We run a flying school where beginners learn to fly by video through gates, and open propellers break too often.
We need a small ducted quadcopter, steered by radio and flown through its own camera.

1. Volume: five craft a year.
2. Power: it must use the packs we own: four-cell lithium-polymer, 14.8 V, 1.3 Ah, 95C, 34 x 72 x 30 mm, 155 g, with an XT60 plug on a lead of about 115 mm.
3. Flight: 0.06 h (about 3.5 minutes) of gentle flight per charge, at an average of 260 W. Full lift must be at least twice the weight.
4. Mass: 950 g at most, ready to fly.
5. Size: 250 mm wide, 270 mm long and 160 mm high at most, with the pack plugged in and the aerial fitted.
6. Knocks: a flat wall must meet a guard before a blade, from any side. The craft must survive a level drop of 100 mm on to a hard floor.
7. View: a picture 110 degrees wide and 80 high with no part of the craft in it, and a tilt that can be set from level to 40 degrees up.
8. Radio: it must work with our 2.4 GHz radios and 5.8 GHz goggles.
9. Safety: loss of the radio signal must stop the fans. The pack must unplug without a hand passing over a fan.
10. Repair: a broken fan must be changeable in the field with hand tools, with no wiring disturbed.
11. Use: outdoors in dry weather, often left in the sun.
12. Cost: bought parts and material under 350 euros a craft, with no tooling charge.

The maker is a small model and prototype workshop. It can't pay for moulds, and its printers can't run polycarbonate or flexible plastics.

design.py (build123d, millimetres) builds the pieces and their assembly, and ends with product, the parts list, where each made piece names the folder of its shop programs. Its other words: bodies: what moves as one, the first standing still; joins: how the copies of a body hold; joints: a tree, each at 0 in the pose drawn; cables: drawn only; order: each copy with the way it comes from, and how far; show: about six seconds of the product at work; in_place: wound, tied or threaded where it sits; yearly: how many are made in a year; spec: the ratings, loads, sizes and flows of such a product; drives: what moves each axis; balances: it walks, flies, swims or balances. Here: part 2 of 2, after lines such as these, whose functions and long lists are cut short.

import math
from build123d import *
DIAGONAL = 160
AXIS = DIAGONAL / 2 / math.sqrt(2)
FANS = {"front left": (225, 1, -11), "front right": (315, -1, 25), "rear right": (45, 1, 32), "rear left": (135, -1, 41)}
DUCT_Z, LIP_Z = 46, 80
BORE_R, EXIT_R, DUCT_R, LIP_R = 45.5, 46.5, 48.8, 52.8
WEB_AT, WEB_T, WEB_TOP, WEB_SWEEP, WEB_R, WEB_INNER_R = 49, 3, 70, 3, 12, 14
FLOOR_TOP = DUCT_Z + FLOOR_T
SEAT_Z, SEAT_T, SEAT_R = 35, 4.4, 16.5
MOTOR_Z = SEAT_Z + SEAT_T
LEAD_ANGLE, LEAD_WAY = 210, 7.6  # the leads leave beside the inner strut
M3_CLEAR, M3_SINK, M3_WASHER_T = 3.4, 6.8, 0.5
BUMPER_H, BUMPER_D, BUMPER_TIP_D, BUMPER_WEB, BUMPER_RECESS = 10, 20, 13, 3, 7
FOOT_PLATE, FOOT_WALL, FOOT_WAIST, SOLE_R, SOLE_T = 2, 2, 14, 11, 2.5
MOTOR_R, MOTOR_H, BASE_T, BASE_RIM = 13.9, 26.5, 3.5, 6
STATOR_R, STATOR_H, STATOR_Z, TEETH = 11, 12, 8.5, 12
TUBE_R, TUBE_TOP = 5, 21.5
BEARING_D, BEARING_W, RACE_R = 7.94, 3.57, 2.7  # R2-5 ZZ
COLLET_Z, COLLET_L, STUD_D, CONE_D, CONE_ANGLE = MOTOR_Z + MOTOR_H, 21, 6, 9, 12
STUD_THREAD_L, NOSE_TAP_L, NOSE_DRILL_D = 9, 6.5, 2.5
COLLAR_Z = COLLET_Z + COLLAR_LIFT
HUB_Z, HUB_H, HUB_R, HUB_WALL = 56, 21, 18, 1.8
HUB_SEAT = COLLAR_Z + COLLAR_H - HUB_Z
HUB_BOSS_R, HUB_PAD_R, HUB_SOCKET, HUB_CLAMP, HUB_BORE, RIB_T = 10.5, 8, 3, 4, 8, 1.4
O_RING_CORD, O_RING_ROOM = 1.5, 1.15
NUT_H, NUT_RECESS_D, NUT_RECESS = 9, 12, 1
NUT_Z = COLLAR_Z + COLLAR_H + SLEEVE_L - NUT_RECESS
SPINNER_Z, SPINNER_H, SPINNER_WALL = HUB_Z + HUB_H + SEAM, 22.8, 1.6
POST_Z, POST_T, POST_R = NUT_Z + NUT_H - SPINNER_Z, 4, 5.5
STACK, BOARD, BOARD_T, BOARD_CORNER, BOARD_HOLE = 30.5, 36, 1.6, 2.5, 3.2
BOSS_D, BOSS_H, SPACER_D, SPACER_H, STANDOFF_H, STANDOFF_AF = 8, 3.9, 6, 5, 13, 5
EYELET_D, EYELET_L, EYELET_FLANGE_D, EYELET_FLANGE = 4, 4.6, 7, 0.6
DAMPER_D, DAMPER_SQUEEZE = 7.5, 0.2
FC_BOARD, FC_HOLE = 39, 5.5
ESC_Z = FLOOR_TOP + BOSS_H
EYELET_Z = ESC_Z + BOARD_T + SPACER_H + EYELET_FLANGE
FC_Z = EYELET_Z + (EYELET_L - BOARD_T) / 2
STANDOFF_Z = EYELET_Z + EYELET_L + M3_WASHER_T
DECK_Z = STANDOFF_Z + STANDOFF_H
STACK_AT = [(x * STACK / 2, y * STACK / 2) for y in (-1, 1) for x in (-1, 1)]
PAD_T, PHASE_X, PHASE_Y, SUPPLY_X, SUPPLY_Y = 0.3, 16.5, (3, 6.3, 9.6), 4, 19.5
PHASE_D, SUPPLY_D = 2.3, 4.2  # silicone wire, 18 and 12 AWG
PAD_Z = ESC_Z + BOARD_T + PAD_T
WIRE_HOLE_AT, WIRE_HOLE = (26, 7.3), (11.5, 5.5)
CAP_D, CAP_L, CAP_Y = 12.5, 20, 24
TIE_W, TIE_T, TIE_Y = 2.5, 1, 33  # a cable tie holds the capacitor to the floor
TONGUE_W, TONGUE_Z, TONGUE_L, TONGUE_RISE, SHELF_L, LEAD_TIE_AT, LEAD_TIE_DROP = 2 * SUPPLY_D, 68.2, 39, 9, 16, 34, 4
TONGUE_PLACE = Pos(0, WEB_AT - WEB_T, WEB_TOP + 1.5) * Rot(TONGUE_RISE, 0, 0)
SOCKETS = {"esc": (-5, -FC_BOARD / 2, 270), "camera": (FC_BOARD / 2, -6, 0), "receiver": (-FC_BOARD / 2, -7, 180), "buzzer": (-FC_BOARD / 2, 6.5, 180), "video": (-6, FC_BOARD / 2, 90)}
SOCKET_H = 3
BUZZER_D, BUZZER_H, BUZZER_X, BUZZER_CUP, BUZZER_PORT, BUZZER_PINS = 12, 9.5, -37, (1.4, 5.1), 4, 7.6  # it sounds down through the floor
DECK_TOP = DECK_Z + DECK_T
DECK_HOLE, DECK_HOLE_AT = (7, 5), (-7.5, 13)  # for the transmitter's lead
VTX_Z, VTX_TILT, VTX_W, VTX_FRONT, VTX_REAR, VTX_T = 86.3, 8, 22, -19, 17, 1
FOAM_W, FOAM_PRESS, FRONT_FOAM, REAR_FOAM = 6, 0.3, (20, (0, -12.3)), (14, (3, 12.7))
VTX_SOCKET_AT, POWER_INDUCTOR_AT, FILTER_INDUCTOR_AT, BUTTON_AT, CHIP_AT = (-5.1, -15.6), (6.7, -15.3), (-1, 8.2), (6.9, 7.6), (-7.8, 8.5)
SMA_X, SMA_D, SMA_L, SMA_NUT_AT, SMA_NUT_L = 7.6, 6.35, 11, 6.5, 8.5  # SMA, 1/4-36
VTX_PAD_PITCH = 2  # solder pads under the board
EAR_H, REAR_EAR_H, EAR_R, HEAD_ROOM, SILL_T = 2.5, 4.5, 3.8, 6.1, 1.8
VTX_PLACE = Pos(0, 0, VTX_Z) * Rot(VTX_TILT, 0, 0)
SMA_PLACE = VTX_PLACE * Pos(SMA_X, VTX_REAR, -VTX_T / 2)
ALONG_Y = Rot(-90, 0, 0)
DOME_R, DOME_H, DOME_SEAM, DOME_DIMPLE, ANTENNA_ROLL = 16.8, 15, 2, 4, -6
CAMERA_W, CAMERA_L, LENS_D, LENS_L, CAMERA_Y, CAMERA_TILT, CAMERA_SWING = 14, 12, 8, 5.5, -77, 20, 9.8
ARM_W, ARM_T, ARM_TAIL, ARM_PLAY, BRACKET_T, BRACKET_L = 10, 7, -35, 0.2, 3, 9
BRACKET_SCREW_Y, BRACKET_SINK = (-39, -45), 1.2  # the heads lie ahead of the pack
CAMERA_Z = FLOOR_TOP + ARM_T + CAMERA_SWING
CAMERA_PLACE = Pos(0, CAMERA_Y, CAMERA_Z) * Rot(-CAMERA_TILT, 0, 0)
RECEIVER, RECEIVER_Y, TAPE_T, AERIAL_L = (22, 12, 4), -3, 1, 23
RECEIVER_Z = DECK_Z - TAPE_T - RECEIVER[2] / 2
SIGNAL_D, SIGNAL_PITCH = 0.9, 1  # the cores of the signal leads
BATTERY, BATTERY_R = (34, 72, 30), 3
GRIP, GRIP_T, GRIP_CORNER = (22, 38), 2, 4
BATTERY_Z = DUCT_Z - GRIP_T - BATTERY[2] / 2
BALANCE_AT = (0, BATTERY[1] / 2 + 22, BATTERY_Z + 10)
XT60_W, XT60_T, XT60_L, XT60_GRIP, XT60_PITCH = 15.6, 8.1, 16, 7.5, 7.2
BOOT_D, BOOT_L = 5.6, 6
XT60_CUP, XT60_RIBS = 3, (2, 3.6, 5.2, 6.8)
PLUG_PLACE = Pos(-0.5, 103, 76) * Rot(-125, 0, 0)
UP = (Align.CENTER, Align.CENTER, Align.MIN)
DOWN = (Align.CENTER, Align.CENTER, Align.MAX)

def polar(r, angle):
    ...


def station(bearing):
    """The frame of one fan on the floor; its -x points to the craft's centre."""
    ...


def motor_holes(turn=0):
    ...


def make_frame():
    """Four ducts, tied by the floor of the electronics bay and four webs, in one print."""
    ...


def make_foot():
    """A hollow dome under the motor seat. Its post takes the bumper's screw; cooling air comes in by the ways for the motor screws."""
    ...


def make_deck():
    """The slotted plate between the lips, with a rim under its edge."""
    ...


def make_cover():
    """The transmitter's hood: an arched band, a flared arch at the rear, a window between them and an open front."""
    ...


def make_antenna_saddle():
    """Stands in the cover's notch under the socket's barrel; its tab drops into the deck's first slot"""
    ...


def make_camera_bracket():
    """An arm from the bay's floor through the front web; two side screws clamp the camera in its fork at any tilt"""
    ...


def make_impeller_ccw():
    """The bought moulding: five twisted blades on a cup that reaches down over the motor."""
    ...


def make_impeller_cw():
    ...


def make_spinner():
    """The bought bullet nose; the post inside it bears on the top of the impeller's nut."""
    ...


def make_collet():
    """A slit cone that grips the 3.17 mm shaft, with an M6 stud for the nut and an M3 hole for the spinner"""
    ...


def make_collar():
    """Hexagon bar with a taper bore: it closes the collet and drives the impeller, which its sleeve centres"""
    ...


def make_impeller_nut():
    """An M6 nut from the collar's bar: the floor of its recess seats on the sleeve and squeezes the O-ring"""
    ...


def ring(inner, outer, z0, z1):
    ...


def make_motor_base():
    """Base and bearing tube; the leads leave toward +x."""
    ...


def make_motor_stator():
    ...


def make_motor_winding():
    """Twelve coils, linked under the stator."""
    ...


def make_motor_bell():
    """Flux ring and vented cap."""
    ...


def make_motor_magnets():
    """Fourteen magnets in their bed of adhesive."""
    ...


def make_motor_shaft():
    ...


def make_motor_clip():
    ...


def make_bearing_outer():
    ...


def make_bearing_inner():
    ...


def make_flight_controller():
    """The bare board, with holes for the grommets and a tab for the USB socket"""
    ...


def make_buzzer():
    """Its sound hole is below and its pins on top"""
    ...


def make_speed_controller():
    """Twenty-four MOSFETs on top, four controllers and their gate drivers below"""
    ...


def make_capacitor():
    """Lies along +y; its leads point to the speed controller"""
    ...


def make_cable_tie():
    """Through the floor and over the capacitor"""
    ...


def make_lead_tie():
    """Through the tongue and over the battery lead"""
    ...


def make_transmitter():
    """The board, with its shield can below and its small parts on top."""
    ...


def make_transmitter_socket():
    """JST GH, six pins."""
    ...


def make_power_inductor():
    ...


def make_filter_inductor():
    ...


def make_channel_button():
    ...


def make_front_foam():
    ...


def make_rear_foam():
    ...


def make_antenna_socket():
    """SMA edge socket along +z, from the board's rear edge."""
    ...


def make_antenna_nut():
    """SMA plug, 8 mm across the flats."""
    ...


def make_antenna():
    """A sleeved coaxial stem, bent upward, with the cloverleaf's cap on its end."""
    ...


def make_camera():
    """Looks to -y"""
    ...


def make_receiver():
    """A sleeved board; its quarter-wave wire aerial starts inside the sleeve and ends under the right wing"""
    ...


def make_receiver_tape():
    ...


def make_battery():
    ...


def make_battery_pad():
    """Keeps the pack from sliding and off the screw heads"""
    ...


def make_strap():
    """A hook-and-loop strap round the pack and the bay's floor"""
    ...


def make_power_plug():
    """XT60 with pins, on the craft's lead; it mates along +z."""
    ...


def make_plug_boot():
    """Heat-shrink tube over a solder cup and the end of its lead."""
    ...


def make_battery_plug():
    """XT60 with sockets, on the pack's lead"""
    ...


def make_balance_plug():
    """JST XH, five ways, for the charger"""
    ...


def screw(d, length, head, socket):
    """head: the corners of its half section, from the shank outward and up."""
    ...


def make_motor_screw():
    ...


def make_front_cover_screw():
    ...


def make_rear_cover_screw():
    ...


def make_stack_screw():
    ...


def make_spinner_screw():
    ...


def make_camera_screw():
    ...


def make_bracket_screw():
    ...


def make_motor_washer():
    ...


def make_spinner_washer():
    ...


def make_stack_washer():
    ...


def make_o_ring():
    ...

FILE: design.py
def make_bumper():
    """A screw-on rubber foot that continues the dome; it hangs from z = 0"""
    with BuildPart() as part:
        with BuildSketch(Plane.XZ):
            with BuildLine():
                tip, recess, hole = BUMPER_TIP_D / 2, BUMPER_RECESS / 2, M3_CLEAR / 2
                Polyline((tip, -BUMPER_H), (recess, -BUMPER_H), (recess, -BUMPER_WEB), (hole, -BUMPER_WEB), (hole, 0), (BUMPER_D / 2, 0))
                RadiusArc((BUMPER_D / 2, 0), (tip, -BUMPER_H), BUMPER_D)
            make_face()
        revolve(axis=Axis.Z)
    return part.part


def make_bumper_screw():
    return screw(2.9, 13, [(1.45, 0), (2.75, 0), (2.75, 1.4), (1.8, 2.4)], 1.8)


def make_damper():
    """A soft grommet as it is before the eyelet's flange and the washer squeeze it; it stands on the flange"""
    groove = (EYELET_L - BOARD_T) / 2
    with BuildPart() as part:
        with BuildSketch(Plane.XY.offset(-DAMPER_SQUEEZE)):
            Circle(DAMPER_D / 2)
            Circle(EYELET_D / 2, mode=Mode.SUBTRACT)
        extrude(amount=EYELET_L + 2 * DAMPER_SQUEEZE)
        with BuildSketch(Plane.XY.offset(groove)):
            Circle(DAMPER_D)
            Circle(FC_HOLE / 2, mode=Mode.SUBTRACT)
        extrude(amount=BOARD_T, mode=Mode.SUBTRACT)
    return part.part


def make_eyelet():
    """The hard stop inside a grommet"""
    with BuildPart() as part:
        Cylinder(EYELET_D / 2, EYELET_L, align=UP)
        Cylinder(EYELET_FLANGE_D / 2, EYELET_FLANGE, align=DOWN)
        Hole(1.55)
    return part.part


def make_spacer():
    return ring(1.6, SPACER_D / 2, 0, SPACER_H)


def make_standoff():
    with BuildPart() as part:
        with BuildSketch():
            RegularPolygon(STANDOFF_AF / 2, 6, major_radius=False)
            Circle(1.5, mode=Mode.SUBTRACT)
        extrude(amount=STANDOFF_H)
    return part.part


# ---------------------------------------------------------------- places

MOUNTS = [station(bearing) * Rot(0, 0, LEAD_ANGLE) for bearing, _, _ in FANS.values()]
MOTORS = [mount * Pos(0, 0, MOTOR_Z) for mount in MOUNTS]
ROTORS = [Pos(*polar(DIAGONAL / 2, bearing)) * Rot(0, 0, blade) for bearing, _, blade in FANS.values()]
BEARINGS = [motor * Pos(0, 0, z) for motor in MOTORS for z in (0, TUBE_TOP - BEARING_W)]
MOTOR_SCREWS = [mount * Pos(x, y, SEAT_Z - FOOT_PLATE) * Rot(180, 0, 0) for mount in MOUNTS for x, y in motor_holes()]
CLAMP_Z = HUB_Z + HUB_SEAT + HUB_CLAMP
POST_TOP = SPINNER_Z + POST_Z + POST_T

if __name__ == "__main__":
    foot, base, stator, winding, bell = make_foot(), make_motor_base(), make_motor_stator(), make_motor_winding(), make_motor_bell()
    magnets, shaft, clip, outer, inner = make_motor_magnets(), make_motor_shaft(), make_motor_clip(), make_bearing_outer(), make_bearing_inner()
    ccw, cw, spinner, collet, collar = make_impeller_ccw(), make_impeller_cw(), make_spinner(), make_collet(), make_collar()
    motor_screw, motor_washer, bumper, bumper_screw = make_motor_screw(), make_motor_washer(), make_bumper(), make_bumper_screw()
    o_ring, nut, spinner_washer, spinner_screw, boot = make_o_ring(), make_impeller_nut(), make_spinner_washer(), make_spinner_screw(), make_plug_boot()
    stack_screw, spacer, eyelet, damper, stack_washer, standoff = make_stack_screw(), make_spacer(), make_eyelet(), make_damper(), make_stack_washer(), make_standoff()
    front_screw, rear_screw, camera_screw, bracket_screw = make_front_cover_screw(), make_rear_cover_screw(), make_camera_screw(), make_bracket_screw()
    assembly = Compound(children=[
        Location() * make_frame(),  # Frame-1
        *[place * Pos(0, 0, BUMPER_H) * foot for place in MOUNTS],  # Foot
        *[place * Pos(0, 0, BUMPER_H) * bumper for place in MOUNTS],  # Bumper
        *[place * Pos(0, 0, BUMPER_H - BUMPER_WEB) * Rot(180, 0, 0) * bumper_screw for place in MOUNTS],  # Bumper screw
        *[place * base for place in MOTORS],  # Motor base
        *[place * stator for place in MOTORS],  # Motor stator
        *[place * winding for place in MOTORS],  # Motor winding
        *[place * outer for place in BEARINGS],  # Bearing outer ring
        *[place * inner for place in BEARINGS],  # Bearing inner ring
        *[place * bell for place in MOTORS],  # Motor bell
        *[place * magnets for place in MOTORS],  # Motor magnets
        *[place * shaft for place in MOTORS],  # Motor shaft
        *[place * clip for place in MOTORS],  # Motor clip
        *[place * motor_washer for place in MOTOR_SCREWS],  # Motor washer
        *[place * Pos(0, 0, M3_WASHER_T) * motor_screw for place in MOTOR_SCREWS],  # Motor screw
        *[place * Pos(0, 0, COLLET_Z) * collet for place in ROTORS],  # Collet
        *[place * Pos(0, 0, COLLAR_Z) * collar for place in ROTORS],  # Drive collar
        *[place * Pos(0, 0, HUB_Z) * ccw for place in ROTORS[0::2]],  # Impeller CCW
        *[place * Pos(0, 0, HUB_Z) * cw for place in ROTORS[1::2]],  # Impeller CW
        *[place * Pos(0, 0, CLAMP_Z + O_RING_ROOM / 2) * o_ring for place in ROTORS],  # Impeller O-ring
        *[place * Pos(0, 0, NUT_Z) * nut for place in ROTORS],  # Impeller nut
        *[place * Pos(0, 0, SPINNER_Z) * spinner for place in ROTORS],  # Spinner
        *[place * Pos(0, 0, POST_TOP) * spinner_washer for place in ROTORS],  # Spinner washer
        *[place * Pos(0, 0, POST_TOP + M3_WASHER_T) * spinner_screw for place in ROTORS],  # Spinner screw
        *[Pos(x, y, DUCT_Z) * Rot(180, 0, 0) * stack_screw for x, y in STACK_AT],  # Stack screw
        Pos(0, 0, ESC_Z) * make_speed_controller(),  # Speed controller-1
        Pos(0, CAP_Y, FLOOR_TOP + CAP_D / 2) * make_capacitor(),  # Capacitor-1
        Pos(0, TIE_Y, 0) * make_cable_tie(),  # Cable tie-1
        TONGUE_PLACE * Pos(0, LEAD_TIE_AT) * make_lead_tie(),  # Lead tie-1
        Pos(BUZZER_X, 0, FLOOR_TOP) * make_buzzer(),  # Buzzer-1
        *[Pos(x, y, ESC_Z + BOARD_T) * spacer for x, y in STACK_AT],  # Spacer
        *[Pos(x, y, EYELET_Z) * eyelet for x, y in STACK_AT],  # Eyelet
        *[Pos(x, y, EYELET_Z) * damper for x, y in STACK_AT],  # Damper
        Pos(0, 0, FC_Z) * make_flight_controller(),  # Flight controller-1
        *[Pos(x, y, EYELET_Z + EYELET_L) * stack_washer for x, y in STACK_AT],  # Stack washer
        *[Pos(x, y, STANDOFF_Z) * standoff for x, y in STACK_AT],  # Standoff
        Pos(0, 0, DECK_Z) * make_deck(),  # Deck-1
        Pos(0, RECEIVER_Y, DECK_Z) * make_receiver_tape(),  # Receiver tape-1
        Pos(0, RECEIVER_Y, DECK_Z - TAPE_T) * make_receiver(),  # Receiver-1
        Pos(*FRONT_FOAM[1], DECK_TOP) * make_front_foam(),  # Front foam-1
        Pos(*REAR_FOAM[1], DECK_TOP) * make_rear_foam(),  # Rear foam-1
        Pos(SMA_X, 0, DECK_TOP) * make_antenna_saddle(),  # Antenna saddle-1
        VTX_PLACE * make_transmitter(),  # Video transmitter-1
        VTX_PLACE * Pos(*VTX_SOCKET_AT) * make_transmitter_socket(),  # Transmitter socket-1
        VTX_PLACE * Pos(*POWER_INDUCTOR_AT) * make_power_inductor(),  # Power inductor-1
        VTX_PLACE * Pos(*FILTER_INDUCTOR_AT) * make_filter_inductor(),  # Filter inductor-1
        VTX_PLACE * Pos(*BUTTON_AT) * make_channel_button(),  # Channel button-1
        SMA_PLACE * ALONG_Y * make_antenna_socket(),  # Antenna socket-1
        SMA_PLACE * Pos(0, SMA_NUT_AT) * ALONG_Y * make_antenna_nut(),  # Antenna nut-1
        SMA_PLACE * Pos(0, SMA_NUT_AT + SMA_NUT_L) * Rot(0, ANTENNA_ROLL, 0) * make_antenna(),  # Antenna-1
        Pos(0, 0, DECK_TOP) * make_cover(),  # Transmitter cover-1
        *[Pos(x, y, DECK_TOP + EAR_H) * front_screw for x, y in STACK_AT[:2]],  # Front cover screw
        *[Pos(x, y, DECK_TOP + REAR_EAR_H) * rear_screw for x, y in STACK_AT[2:]],  # Rear cover screw
        Pos(0, CAMERA_Y, FLOOR_TOP) * make_camera_bracket(),  # Camera bracket-1
        CAMERA_PLACE * make_camera(),  # Camera-1
        *[Pos(x * (CAMERA_W / 2 + BRACKET_T - BRACKET_SINK), CAMERA_Y, CAMERA_Z) * Rot(0, x * 90, 0) * camera_screw for x in (-1, 1)],  # Camera screw
        *[Pos(0, y, DUCT_Z + BRACKET_SINK) * Rot(180, 0, 0) * bracket_screw for y in BRACKET_SCREW_Y],  # Bracket screw
        Pos(0, 0, DUCT_Z - GRIP_T) * make_battery_pad(),  # Battery pad-1
        Pos(0, 0, BATTERY_Z) * make_battery(),  # Battery-1
        Pos(BALANCE_AT) * make_balance_plug(),  # Balance plug-1
        Location() * make_strap(),  # Battery strap-1
        PLUG_PLACE * make_power_plug(),  # Power plug-1
        *[PLUG_PLACE * Pos(x * XT60_PITCH / 2, 0, 0) * boot for x in (-1, 1)],  # Plug boot
        PLUG_PLACE * Pos(0, 0, XT60_L) * make_battery_plug(),  # Battery plug-1
    ])


# ---------------------------------------------------------------- product

def copies(piece, count):
    return [f"{piece}-{k}" for k in range(1, count + 1)]


def tapped(d, pitch, start, end, male=False):
    return {"male": male, "d": d, "pitch": pitch, "from": list(start), "to": list(end)}


def motor_part(material, finish, grams, **more):
    return {"bought": "brushless outrunner motor 2212 1400 KV 14.8 V 220 W, 12N14P", "material": material, "finish": finish, "grams": grams, **more}


def transmitter_part(finish, grams, **more):
    return {"bought": "5.8 GHz video transmitter 200 mW, 7 to 24 V 3 W, SMA", "finish": finish, "grams": grams, **more}


def stator_side(k):
    return [f"Motor {piece}-{k}" for piece in ("base", "stator", "winding")] + [f"Bearing outer ring-{n}" for n in (2 * k - 1, 2 * k)]


def rotor_side(k):
    return [f"Motor {piece}-{k}" for piece in ("bell", "magnets", "shaft", "clip")] + [f"Bearing inner ring-{n}" for n in (2 * k - 1, 2 * k)]


def lead(d, finish, *points):
    """A cable on the frame; a point is a place, or a place and a direction."""
    return {"d": d, "finish": finish, "through": [["frame", *map(list, p)] if len(p) == 2 else ["frame", list(p)] for p in points]}


def signal_lead(colours, *points):
    """Cores side by side, from pin 1 on; a point is a place, a direction, and the step from core to core. The JST SH plugs aren't drawn"""
    return [lead(SIGNAL_D, f"{colour} rubber", *[(tuple(Vector(place) + Vector(across) * (k - (len(colours) - 1) / 2) * SIGNAL_PITCH), way) for place, way, across in points])
            for k, colour in enumerate(colours) if colour]


def on(place, x, y, z):
    return tuple((place * Pos(x, y, z)).position)


def toward(place, x, y, z):
    return tuple((place * Pos(x, y, z)).position - place.position)


def motor_lead(motor, phase):
    """Out of the motor's base, under the duct's edge, up through the bay's floor and over to its pad."""
    sx, sy = (math.copysign(1, v) for v in tuple(motor.position)[:2])
    across = (1 - phase) * (PHASE_D + 0.1) * sx * sy
    y, swerve = sy * PHASE_Y[phase], min(0, 0.8 * sx * sy)  # two motors' leads cross under the inner strut
    return lead(PHASE_D, "black rubber",
                (on(motor, 9, across, 2.7), toward(motor, 1, 0, 0)),
                (on(motor, SEAT_R, across, 2.7), toward(motor, 1, 0, 0)),
                (on(motor, 24 - swerve * across, across + 2 * swerve, -3), toward(motor, 1, swerve, -0.6)),
                ((sx * (34.5 - 2.7 * phase), sy * (18.5 + 2.2 * phase), DUCT_Z - 10), (-sx * 0.5, -sy, 0.1)),
                ((sx * WIRE_HOLE_AT[0], y + sy, DUCT_Z + 1), (-sx * 0.1, -sy * 0.2, 1)),
                ((sx * PHASE_X, y, PAD_Z + PHASE_D / 2), (-sx, 0, 0)))


def socket(name):
    """A lead's first point; seen into the mouth, pin 1 is at the left."""
    x, y, bearing = SOCKETS[name]
    return (x, y, FC_Z + BOARD_T + SOCKET_H / 2), (*polar(1, bearing), 0), (*polar(1, bearing + 90), 0)


def impeller(hand):
    return {"bought": f"ducted-fan impeller 89 mm, 5 blades, {hand}, 8 mm bore, balanced", "material": "PA6-GF30", "finish": "#1c1c1e plastic", "grams": 15}


IMPELLERS = ["Impeller CCW-1", "Impeller CW-1", "Impeller CCW-2", "Impeller CW-2"]
TRANSMITTER = ["Video transmitter-1", "Transmitter socket-1", "Power inductor-1", "Filter inductor-1", "Channel button-1", "Antenna socket-1"]
FAN_NUMBERS = list(enumerate(FANS, 1))
ABOVE, BELOW = [0, 0, 1], [0, 0, -1]
IN_X, IN_Z, TO_LEFT, TO_NOSE = (1, 0, 0), (0, 0, 1), (-1, 0, 0), (0, -1, 0)
ESC_X, RECEIVER_LEAD_Y, VIDEO_X = SOCKETS["esc"][0], SOCKETS["receiver"][1], SOCKETS["video"][0]
SUPPLY_PAIR = ((-1, "#4a2424 rubber"), (1, "black rubber"))
THREE_CORES, SIX_CORES = ("red", "black", "yellow"), ("white", "white", "white", "white", "black", "red")
RECEIVER_CORES = (*THREE_CORES, None)  # in a four-way plug, too wide for the transmitter's 14.8 V socket
ANTENNA = "5.8 GHz cloverleaf antenna, SMA"

product = {
    "name": "Big Whoop ducted FPV quadcopter",
    "yearly": 5,
    "pieces": {
        "Frame": {"folder": "frame", "material": "ASA", "finish": "#26262a plastic"},
        "Deck": {"folder": "deck", "material": "ASA", "finish": "#26262a plastic"},
        "Transmitter cover": {"folder": "cover", "material": "ASA", "finish": "#26262a plastic"},
        "Foot": {"folder": "foot", "material": "ASA", "finish": "#26262a plastic"},
        "Camera bracket": {"folder": "camera_bracket", "material": "ASA", "finish": "#26262a plastic"},
        "Antenna saddle": {"folder": "antenna_saddle", "material": "ASA", "finish": "#26262a plastic"},
        "Collet": {"folder": "collet", "material": "aluminium 7075-T6", "finish": "aluminium",
                   "threads": [tapped(STUD_D, 1, (0, 0, COLLET_L), (0, 0, COLLET_L - STUD_THREAD_L), male=True), tapped(3, 0.5, (0, 0, COLLET_L), (0, 0, COLLET_L - NOSE_TAP_L))]},
        "Drive collar": {"folder": "collar", "material": "aluminium 6061-T6", "finish": "aluminium"},
        # At 1.5 N m, with thread lock, the nut draws the collet with 1.2 kN, which then holds 0.7 N m; the hexagon carries the drive past it
        "Impeller nut": {"folder": "impeller_nut", "material": "aluminium 6061-T6", "finish": "aluminium", "threads": [tapped(STUD_D, 1, (0, 0, NUT_RECESS), (0, 0, NUT_H))]},
        "Flight controller": {"folder": "flight_controller", "material": "FR4", "finish": "black plastic"},
        "Battery pad": {"folder": "battery_pad", "material": "rubber EPDM", "finish": "black rubber"},
        # Impellers and spinners are the moulded spares that are sold for 89 mm model fans
        "Impeller CCW": impeller("counter-clockwise"),
        "Impeller CW": impeller("clockwise"),
        "Spinner": {"bought": "spinner 36 mm for an 89 mm ducted fan", "material": "PA6-GF30", "finish": "#1c1c1e plastic", "grams": 5.5},
        "Motor base": motor_part("aluminium", "#202022 paint", 6, threads=[tapped(3, 0.5, (x, y, 0), (x, y, BASE_T)) for x, y in motor_holes()]),
        "Motor stator": motor_part("steel", "steel", 12),
        "Motor winding": motor_part("copper", "copper", 9),
        "Bearing outer ring": motor_part("steel", "steel", 0.5),
        "Bearing inner ring": motor_part("steel", "steel", 0.3),
        "Motor bell": motor_part("steel", "#202022 paint", 12),
        "Motor magnets": motor_part("steel", "nickel", 9),
        "Motor shaft": motor_part("steel", "steel", 2.4),
        "Motor clip": motor_part("steel", "blackened steel", 0.1),
        "Speed controller": {"bought": "4-in-1 brushless speed controller 4 x 30 A, 2S to 6S, sensorless", "material": "FR4", "finish": "black plastic", "grams": 12},
        "Capacitor": {"bought": "electrolytic capacitor 1000 uF 35 V, low ESR", "finish": "black plastic", "grams": 4},
        "Cable tie": {"bought": "nylon cable tie 2.5 x 100", "material": "PA6", "finish": "black plastic", "grams": 0.3},
        "Lead tie": {"bought": "nylon cable tie 2.5 x 100", "material": "PA6", "finish": "black plastic", "grams": 0.2},
        "Buzzer": {"bought": "active magnetic buzzer 12 x 9.5, 5 V 30 mA", "finish": "black plastic", "grams": 1.6},
        "Front foam": {"bought": "self-adhesive silicone foam strip, 5 thick, squeezed by a third", "material": "foam", "finish": "black rubber", "grams": 0.2},
        "Rear foam": {"bought": "self-adhesive silicone foam strip, 10 thick, squeezed by a third", "material": "foam", "finish": "black rubber", "grams": 0.3},
        "Video transmitter": transmitter_part("#33352c plastic", 5, material="FR4"),
        "Transmitter socket": transmitter_part("#f1eee2 plastic", 0.3),
        "Power inductor": transmitter_part("#9fa5a8 plastic", 0.8),
        "Filter inductor": transmitter_part("#b9b6b6 plastic", 0.5),
        "Channel button": transmitter_part("nickel", 0.1),
        "Antenna socket": transmitter_part("gold", 1.8, material="brass", threads=[tapped(SMA_D, 0.706, (0, 0, SMA_L), (0, 0, SMA_NUT_AT), male=True)]),
        "Antenna nut": {"bought": ANTENNA, "material": "brass", "finish": "gold", "grams": 2, "threads": [tapped(SMA_D, 0.706, (0, 0, 0), (0, 0, SMA_L - SMA_NUT_AT))]},
        "Antenna": {"bought": ANTENNA, "material": "ABS", "finish": "#18181a plastic", "grams": 10},
        "Receiver": {"bought": "2.4 GHz PPM radio receiver 5 V 0.2 W", "finish": "black plastic", "grams": 3},
        "Receiver tape": {"bought": "double-sided foam tape 1 mm", "material": "foam", "finish": "grey plastic", "grams": 0.1},
        "Camera": {"bought": "nano FPV camera 14 mm, 5 V 0.6 W", "finish": "black plastic", "grams": 4,
                   "threads": [tapped(2, 0.4, (x * CAMERA_W / 2, 0, 0), (x * (CAMERA_W / 2 - 4), 0, 0)) for x in (-1, 1)]},
        "Battery": {"bought": "LiPo battery 4S 14.8 V 1.3 Ah 95C, with balance lead", "finish": "#2a2a2c plastic", "grams": 155},
        "Balance plug": {"bought": "JST XH plug, 5 ways", "material": "PA6", "finish": "white plastic", "grams": 0.5},
        "Battery strap": {"bought": "hook-and-loop battery strap 16 x 200", "material": "fabric", "finish": "black fabric", "grams": 3},
        "Power plug": {"bought": "XT60 plug, male, 60 A", "material": "PA6", "finish": "#f0c419 plastic", "grams": 3.5},
        "Battery plug": {"bought": "XT60 plug, female, 60 A", "material": "PA6", "finish": "#f0c419 plastic", "grams": 3.5},
        "Plug boot": {"bought": "heat-shrink tube 6 mm, adhesive-lined", "material": "rubber", "finish": "black rubber", "grams": 0.1},
        "Bumper": {"bought": "screw-on rubber bumper 20 x 10, 50 Shore A, with a moulded-in washer", "material": "rubber EPDM", "finish": "black rubber", "grams": 2.5},
        "Damper": {"bought": "silicone damping grommet 4 x 5.5 x 7.5 for a 1.6 board, 30 Shore A", "material": "silicone", "finish": "black rubber", "grams": 0.15},
        "Eyelet": {"bought": "flanged grommet eyelet M3, 4 x 4.6", "material": "brass", "finish": "brass", "grams": 0.35},
        "Spacer": {"bought": "nylon spacer M3 6 x 5", "material": "PA6", "finish": "black plastic", "grams": 0.1},
        "Standoff": {"bought": "hexagon standoff M3 x 13, tapped through", "material": "aluminium", "finish": "#202022 paint", "grams": 0.55, "threads": [tapped(3, 0.5, (0, 0, 0), (0, 0, STANDOFF_H))]},
        # Stack, motor, cover and camera screws are bought with a nylon locking patch, as liquid thread lock cracks ASA; the M3 ones take 0.2 N m
        "Stack screw": {"bought": "ISO10642 M3x25", "finish": "blackened steel"},
        "Motor screw": {"bought": "ISO7380 M3x10", "finish": "blackened steel"},
        "Motor washer": {"bought": "ISO7089 M3"},
        "Front cover screw": {"bought": "ISO7380 M3x10", "finish": "stainless steel"},
        "Rear cover screw": {"bought": "ISO7380 M3x10", "finish": "blackened steel"},
        "Stack washer": {"bought": "ISO7089 M3"},
        "Spinner screw": {"bought": "ISO4762 M3x10", "finish": "blackened steel"},  # 0.3 N m, with thread lock: 9 MPa under the post, 17 under the washer
        "Spinner washer": {"bought": "ISO7089 M3", "finish": "blackened steel"},
        "Impeller O-ring": {"bought": "ORING 8x1.5"},  # squeezed 23%, it presses with about 60 N, ten times the thrust
        "Bumper screw": {"bought": "TAPPING 2.9x13"},
        "Camera screw": {"bought": "ISO4762 M2x5", "finish": "blackened steel"},
        "Bracket screw": {"bought": "TAPPING 2.2x6.5"},
    },
    "bodies": {"frame": ["Frame-1"],
               **{f"{name} rotor": [*rotor_side(k), IMPELLERS[k - 1], *[f"{piece}-{k}" for piece in ("Collet", "Drive collar", "Impeller O-ring", "Impeller nut", "Spinner", "Spinner washer", "Spinner screw")]] for k, name in FAN_NUMBERS}},
    "joins": [*[[f"Collet-{k}", f"Motor shaft-{k}", "clamp"] for k, _ in FAN_NUMBERS],  # shut by the nut and the collar's taper, with no screw across the slit
              ["Capacitor-1", "Speed controller-1", "solder"],
              ["Receiver tape-1", "Deck-1", "glue"], ["Receiver-1", "Receiver tape-1", "glue"],
              ["Front foam-1", "Deck-1", "glue"], ["Rear foam-1", "Deck-1", "glue"],
              ["Cable tie-1", "Capacitor-1", "tie"], ["Cable tie-1", "Frame-1", "tie"], ["Lead tie-1", "Frame-1", "tie"],
              ["Buzzer-1", "Frame-1", "glue"], *[[boot, "Power plug-1", "glue"] for boot in copies("Plug boot", 2)],
              ["Battery pad-1", "Frame-1", "glue"],
              ["Battery strap-1", "Battery-1", "tie"], ["Battery strap-1", "Frame-1", "tie"],  # drawn tight and closed by hook and loop
              ["Battery plug-1", "Power plug-1", "press"]],  # plugged by hand and held by its sprung pins
    # Each axis points so that a positive turn blows downward
    "joints": [{"name": f"{name} fan", "type": "hinge", "on": "frame", "moves": f"{name} rotor", "at": [*polar(DIAGONAL / 2, bearing), MOTOR_Z + STATOR_Z], "axis": [0, 0, hand]}
               for name, (bearing, hand, _) in FANS.items()],
    # 6.8 mN m an ampere: 15 A lasting, 30 A at the peak; 1400 rpm a volt at 14.8 V, unloaded
    # A fan hovers at 11,000 rpm and 6.5 A, and lifts about 5.5 N at 18,000 rpm and 15 A
    "drives": [{"joint": f"{name} fan", "by": [f"Motor stator-{k}", f"Motor magnets-{k}"], "rated": 0.1, "peak": 0.2, "speed": 1400 * 14.8 * 6} for k, name in FAN_NUMBERS],
    "balances": True,  # it flies
    # Rails
    #   14.8 V (16.8 V full), 18 A in a hover: pack (124 A), XT60 pair, 12 AWG lead, speed controller and its capacitor. The fans' drag sets the current:
    #     60 to 67 A at full throttle, so the throttle is capped at 60 A, and 120 A only for the 30 ms of a spool-up. The XT60 is the switch.
    #     As on such craft, the pack has no protection board. This rail has no fuse yet, and must get one before a craft goes to the school. The flight controller writes the pack's voltage into the pilot's video,
    #     and sounds the buzzer from the voltage that a test hover shows with 81% used.
    #   14.8 V, 0.3 A: from the speed controller's socket by the six-wire harness to the flight controller's 1 A fuse, and on to the video transmitter.
    #   5 V, 0.35 A: the flight controller's step-down converter, for camera, receiver and buzzer. 3.3 V, 110 mA: its linear regulator, for processor, gyro and on-screen display.
    # Motors: each has one 30 A channel of the speed controller and three 18 AWG leads, soldered to its pads; position is read from the idle phase.
    # Throttle: four signals in the harness. Receiver: 5 V, ground, PPM. Camera: 5 V, ground, video. Transmitter: 14.8 V, ground, video. Buzzer: 5 V, switched ground.
    #   These four leads are named from pin 1 on: red is the supply, black the ground, yellow the signal.
    # Stop: the radio's arming switch, or loss of its signal, cuts all four throttles.
    "cables": [
        *[motor_lead(motor, phase) for motor in MOTORS for phase in range(3)],
        # The craft's battery lead passes over the capacitor and lies on the tongue; its braided sleeve isn't drawn
        *[lead(SUPPLY_D, finish,
               ((side * (SUPPLY_X + 1.5), SUPPLY_Y, PAD_Z + SUPPLY_D / 2), (side * 0.4, 1, 0.9)),
               ((side * 6.5, TIE_Y - 2, FLOOR_TOP + CAP_D + 5), (-side * 0.15, 1, 0.7)),
               *[(on(TONGUE_PLACE, side * SUPPLY_D / 2, along, SUPPLY_D / 2), toward(TONGUE_PLACE, 0, 1, 0)) for along in (WEB_T, LEAD_TIE_AT)],
               (on(PLUG_PLACE, side * XT60_PITCH / 2, 0, -BOOT_L), toward(PLUG_PLACE, 0, 0, 1)),
               (on(PLUG_PLACE, side * XT60_PITCH / 2, 0, -XT60_CUP), toward(PLUG_PLACE, 0, 0, 1))) for side, finish in SUPPLY_PAIR],
        # The pack's own lead, too short to reach a fan, and its balance lead
        *[lead(SUPPLY_D, finish,
               (on(PLUG_PLACE, side * XT60_PITCH / 2, 0, 2 * XT60_L - XT60_GRIP), toward(PLUG_PLACE, 0, 0, 1)),
               ((side * SUPPLY_D / 2, 129, DUCT_Z + 3), (0, 0, -1)),
               ((side * SUPPLY_D / 2, 116, DUCT_Z - 11), (0, -1, -0.05)),
               ((side * SUPPLY_D / 2, BATTERY[1] / 2, BATTERY_Z + 3), (0, -1, 0))) for side, finish in SUPPLY_PAIR],
        *[lead(1.2, "black rubber", ((x, BATTERY[1] / 2, BALANCE_AT[2]), (0, 1, 0)), ((x, BALANCE_AT[1] - 3.75, BALANCE_AT[2]), (0, 1, 0))) for x in (-5, -2.5, 0, 2.5, 5)],
        *signal_lead(SIX_CORES, socket("esc"), ((ESC_X, -24, FC_Z - 1.2), (0, 0, -1), IN_X), ((ESC_X, -BOARD / 2, ESC_Z + BOARD_T + SOCKET_H / 2), (0, 1, 0), IN_X)),
        *signal_lead(THREE_CORES, socket("camera"), ((25, -12, FC_Z + 3), (0, -1, 0), (0.7, 0, 0.7)), ((20.3, -20.3, FC_Z + 3), (-1, -1, 0), IN_Z), ((8, -31, FC_Z), (-1, -1, -0.4), (-0.5, 0.5, 0.7)),
                     ((0, WEB_T - WEB_AT, FLOOR_TOP + ARM_T + 1.5), (0, -1, 0), (-1, 0, 0)), ((0, -AXIS - 3, FLOOR_TOP + ARM_T + 1.5), (0, -1, 0), (-1, 0, 0)),
                     (on(CAMERA_PLACE, 0, CAMERA_L / 2, 0), toward(CAMERA_PLACE, 0, -1, 0), (-1, 0, 0))),
        *signal_lead(("red", "black"), socket("buzzer"), ((BUZZER_X + 4, 3, FC_Z + 3), (-1, -0.3, 0), (0, -3, 0)), ((BUZZER_X, 0, FLOOR_TOP + BUZZER_H + 2), (0, 0, -1), (0, -BUZZER_PINS, 0))),
        # The deck's two leads have loops that let them be plugged in with the deck held 40 mm up
        *signal_lead(RECEIVER_CORES, socket("receiver"), ((-38, RECEIVER_LEAD_Y, FC_Z + 4.5), (-1, 0, 0), TO_NOSE), ((-41.5, RECEIVER_LEAD_Y + 1, FC_Z + 8), (0, 0.2, 1), TO_NOSE),
                     ((-38, RECEIVER_Y - 1, FC_Z + 11.5), (1, 0.2, 0), TO_NOSE), ((-RECEIVER[0] / 2, RECEIVER_Y, RECEIVER_Z), (1, 0, 0), TO_NOSE)),

        *signal_lead(THREE_CORES, socket("video"), ((VIDEO_X, 22.5, FC_Z + 6.2), (0, 0, 1), TO_LEFT), ((VIDEO_X, 19, FC_Z + 9.2), (0, -1, -0.1), TO_LEFT),
                     ((VIDEO_X, -6, FC_Z + 5), (0, -1, 0), TO_LEFT), ((VIDEO_X, -9, FC_Z + 7.9), (0, 0, 1), TO_LEFT), ((VIDEO_X, -6, FC_Z + 10.8), (0, 1, 0), TO_LEFT),
                     ((DECK_HOLE_AT[0], 8, FC_Z + 10.8), (0, 1, 0), TO_LEFT), ((*DECK_HOLE_AT, DECK_Z), (0, 0, 1), TO_LEFT),
                     (on(VTX_PLACE, *DECK_HOLE_AT, -VTX_T - PAD_T), (0, 0, 1), (-VTX_PAD_PITCH, 0, 0))),
    ],
    "order": [
        {"put": ["Frame-1"]},
        *[{"put": stator_side(k) + rotor_side(k), "from": ABOVE, "travel": 50} for k, _ in FAN_NUMBERS],
        {"put": copies("Foot", 4), "from": BELOW, "travel": 10},
        {"put": copies("Motor washer", 16), "from": BELOW, "travel": 26},
        {"put": copies("Motor screw", 16), "from": BELOW, "travel": 36},
        {"put": copies("Bumper", 4), "from": BELOW, "travel": 10},
        {"put": copies("Bumper screw", 4), "from": BELOW, "travel": 25},
        {"put": ["Battery pad-1"], "from": BELOW, "travel": 40},
        {"put": ["Battery strap-1"], "in_place": "threaded"},
        # The camera's tilt is set before its arm goes in; its lead goes through the web first
        {"group": "camera", "steps": [{"put": ["Camera bracket-1"]}, {"put": ["Camera-1"], "from": ABOVE, "travel": 20},
                                      {"put": ["Camera screw-1"], "from": [-1, 0, 0], "travel": 10}, {"put": ["Camera screw-2"], "from": [1, 0, 0], "travel": 10}]},
        {"put": ["@camera"], "from": [0, -1, 0], "travel": 85},
        {"put": copies("Bracket screw", 2), "from": BELOW, "travel": 15},
        {"put": ["Buzzer-1"], "path": [[0, 0, 10], [15, 0, 0], [0, 0, 30]]},
        {"put": copies("Stack screw", 4), "from": BELOW, "travel": 40},
        {"put": ["Speed controller-1"], "from": ABOVE, "travel": 40},
        {"put": ["Capacitor-1"], "path": [[0, 0, 10], [0, -30, 0], [0, 0, 30]]},
        {"put": ["Cable tie-1"], "in_place": "tied"},
        {"group": "plug", "steps": [{"put": ["Power plug-1"]}, {"put": copies("Plug boot", 2), "from": list(toward(PLUG_PLACE, 0, 0, -1)), "travel": 10}]},
        {"put": ["@plug"], "from": ABOVE, "travel": 30},
        {"put": ["Lead tie-1"], "in_place": "tied"},
        {"put": copies("Spacer", 4), "from": ABOVE, "travel": 35},
        {"group": "controller", "steps": [{"put": ["Flight controller-1"]}, {"put": copies("Damper", 4), "from": ABOVE, "travel": 10}, {"put": copies("Eyelet", 4), "from": BELOW, "travel": 10}]},
        {"put": ["@controller"], "from": ABOVE, "travel": 30},
        {"put": copies("Stack washer", 4), "from": ABOVE, "travel": 25},
        {"put": copies("Standoff", 4), "from": ABOVE, "travel": 25},
        # The transmitter's lead is soldered on at the bench, and its plug passed down through the deck
        {"group": "deck", "steps": [{"put": ["Deck-1"]}, {"put": ["Receiver tape-1"], "from": BELOW, "travel": 10}, {"put": ["Receiver-1"], "from": BELOW, "travel": 10},
                                    {"put": ["Front foam-1", "Rear foam-1", "Antenna saddle-1"], "from": ABOVE, "travel": 15}, {"put": TRANSMITTER, "from": ABOVE, "travel": 20}]},
        {"put": ["@deck"], "from": ABOVE, "travel": 20},
        {"put": ["Transmitter cover-1"], "from": list(toward(VTX_PLACE, 0, 0, 1)), "travel": 20},
        {"put": copies("Front cover screw", 2) + copies("Rear cover screw", 2), "from": ABOVE, "travel": 20},
        {"put": ["Antenna nut-1", "Antenna-1"], "from": list(toward(VTX_PLACE, 0, 1, 0)), "travel": 15},
        # Each impeller is first balanced to 0.1 g mm with its spinner on, by a dab of epoxy inside its cup
        {"put": copies("Collet", 4), "from": ABOVE, "travel": 25},
        {"put": copies("Drive collar", 4), "from": ABOVE, "travel": 30},
        {"put": IMPELLERS, "from": ABOVE, "travel": 40},
        {"put": copies("Impeller O-ring", 4), "from": ABOVE, "travel": 20},
        {"put": copies("Impeller nut", 4), "from": ABOVE, "travel": 20},
        {"put": copies("Spinner", 4), "from": ABOVE, "travel": 20},
        {"put": copies("Spinner washer", 4), "from": ABOVE, "travel": 20},
        {"put": copies("Spinner screw", 4), "from": ABOVE, "travel": 20},
        {"put": ["Battery-1"], "from": [0, 1, 0], "travel": 150},
        {"put": ["Balance plug-1"], "from": BELOW, "travel": 30},
        {"put": ["Battery plug-1"], "from": list(toward(PLUG_PLACE, 0, 0, 1)), "travel": 15},
    ],
    "show": [{"move": {f"{name} fan": 360 for name in FANS}, "seconds": 1.5},
             {"move": {f"{name} fan": 2160 for name in FANS}, "seconds": 2.5, "steady": True},
             {"move": {f"{name} fan": 3600 + 360 * hand for name, (_, hand, _) in FANS.items()}, "seconds": 2, "steady": True}],
    "spec": {"grams": 840, "size": [2 * (AXIS + LIP_R), None, None], "volts": 14.8, "watts": 260, "run_hours": 0.06, "use": "outdoor", "rpm": 19000},
}
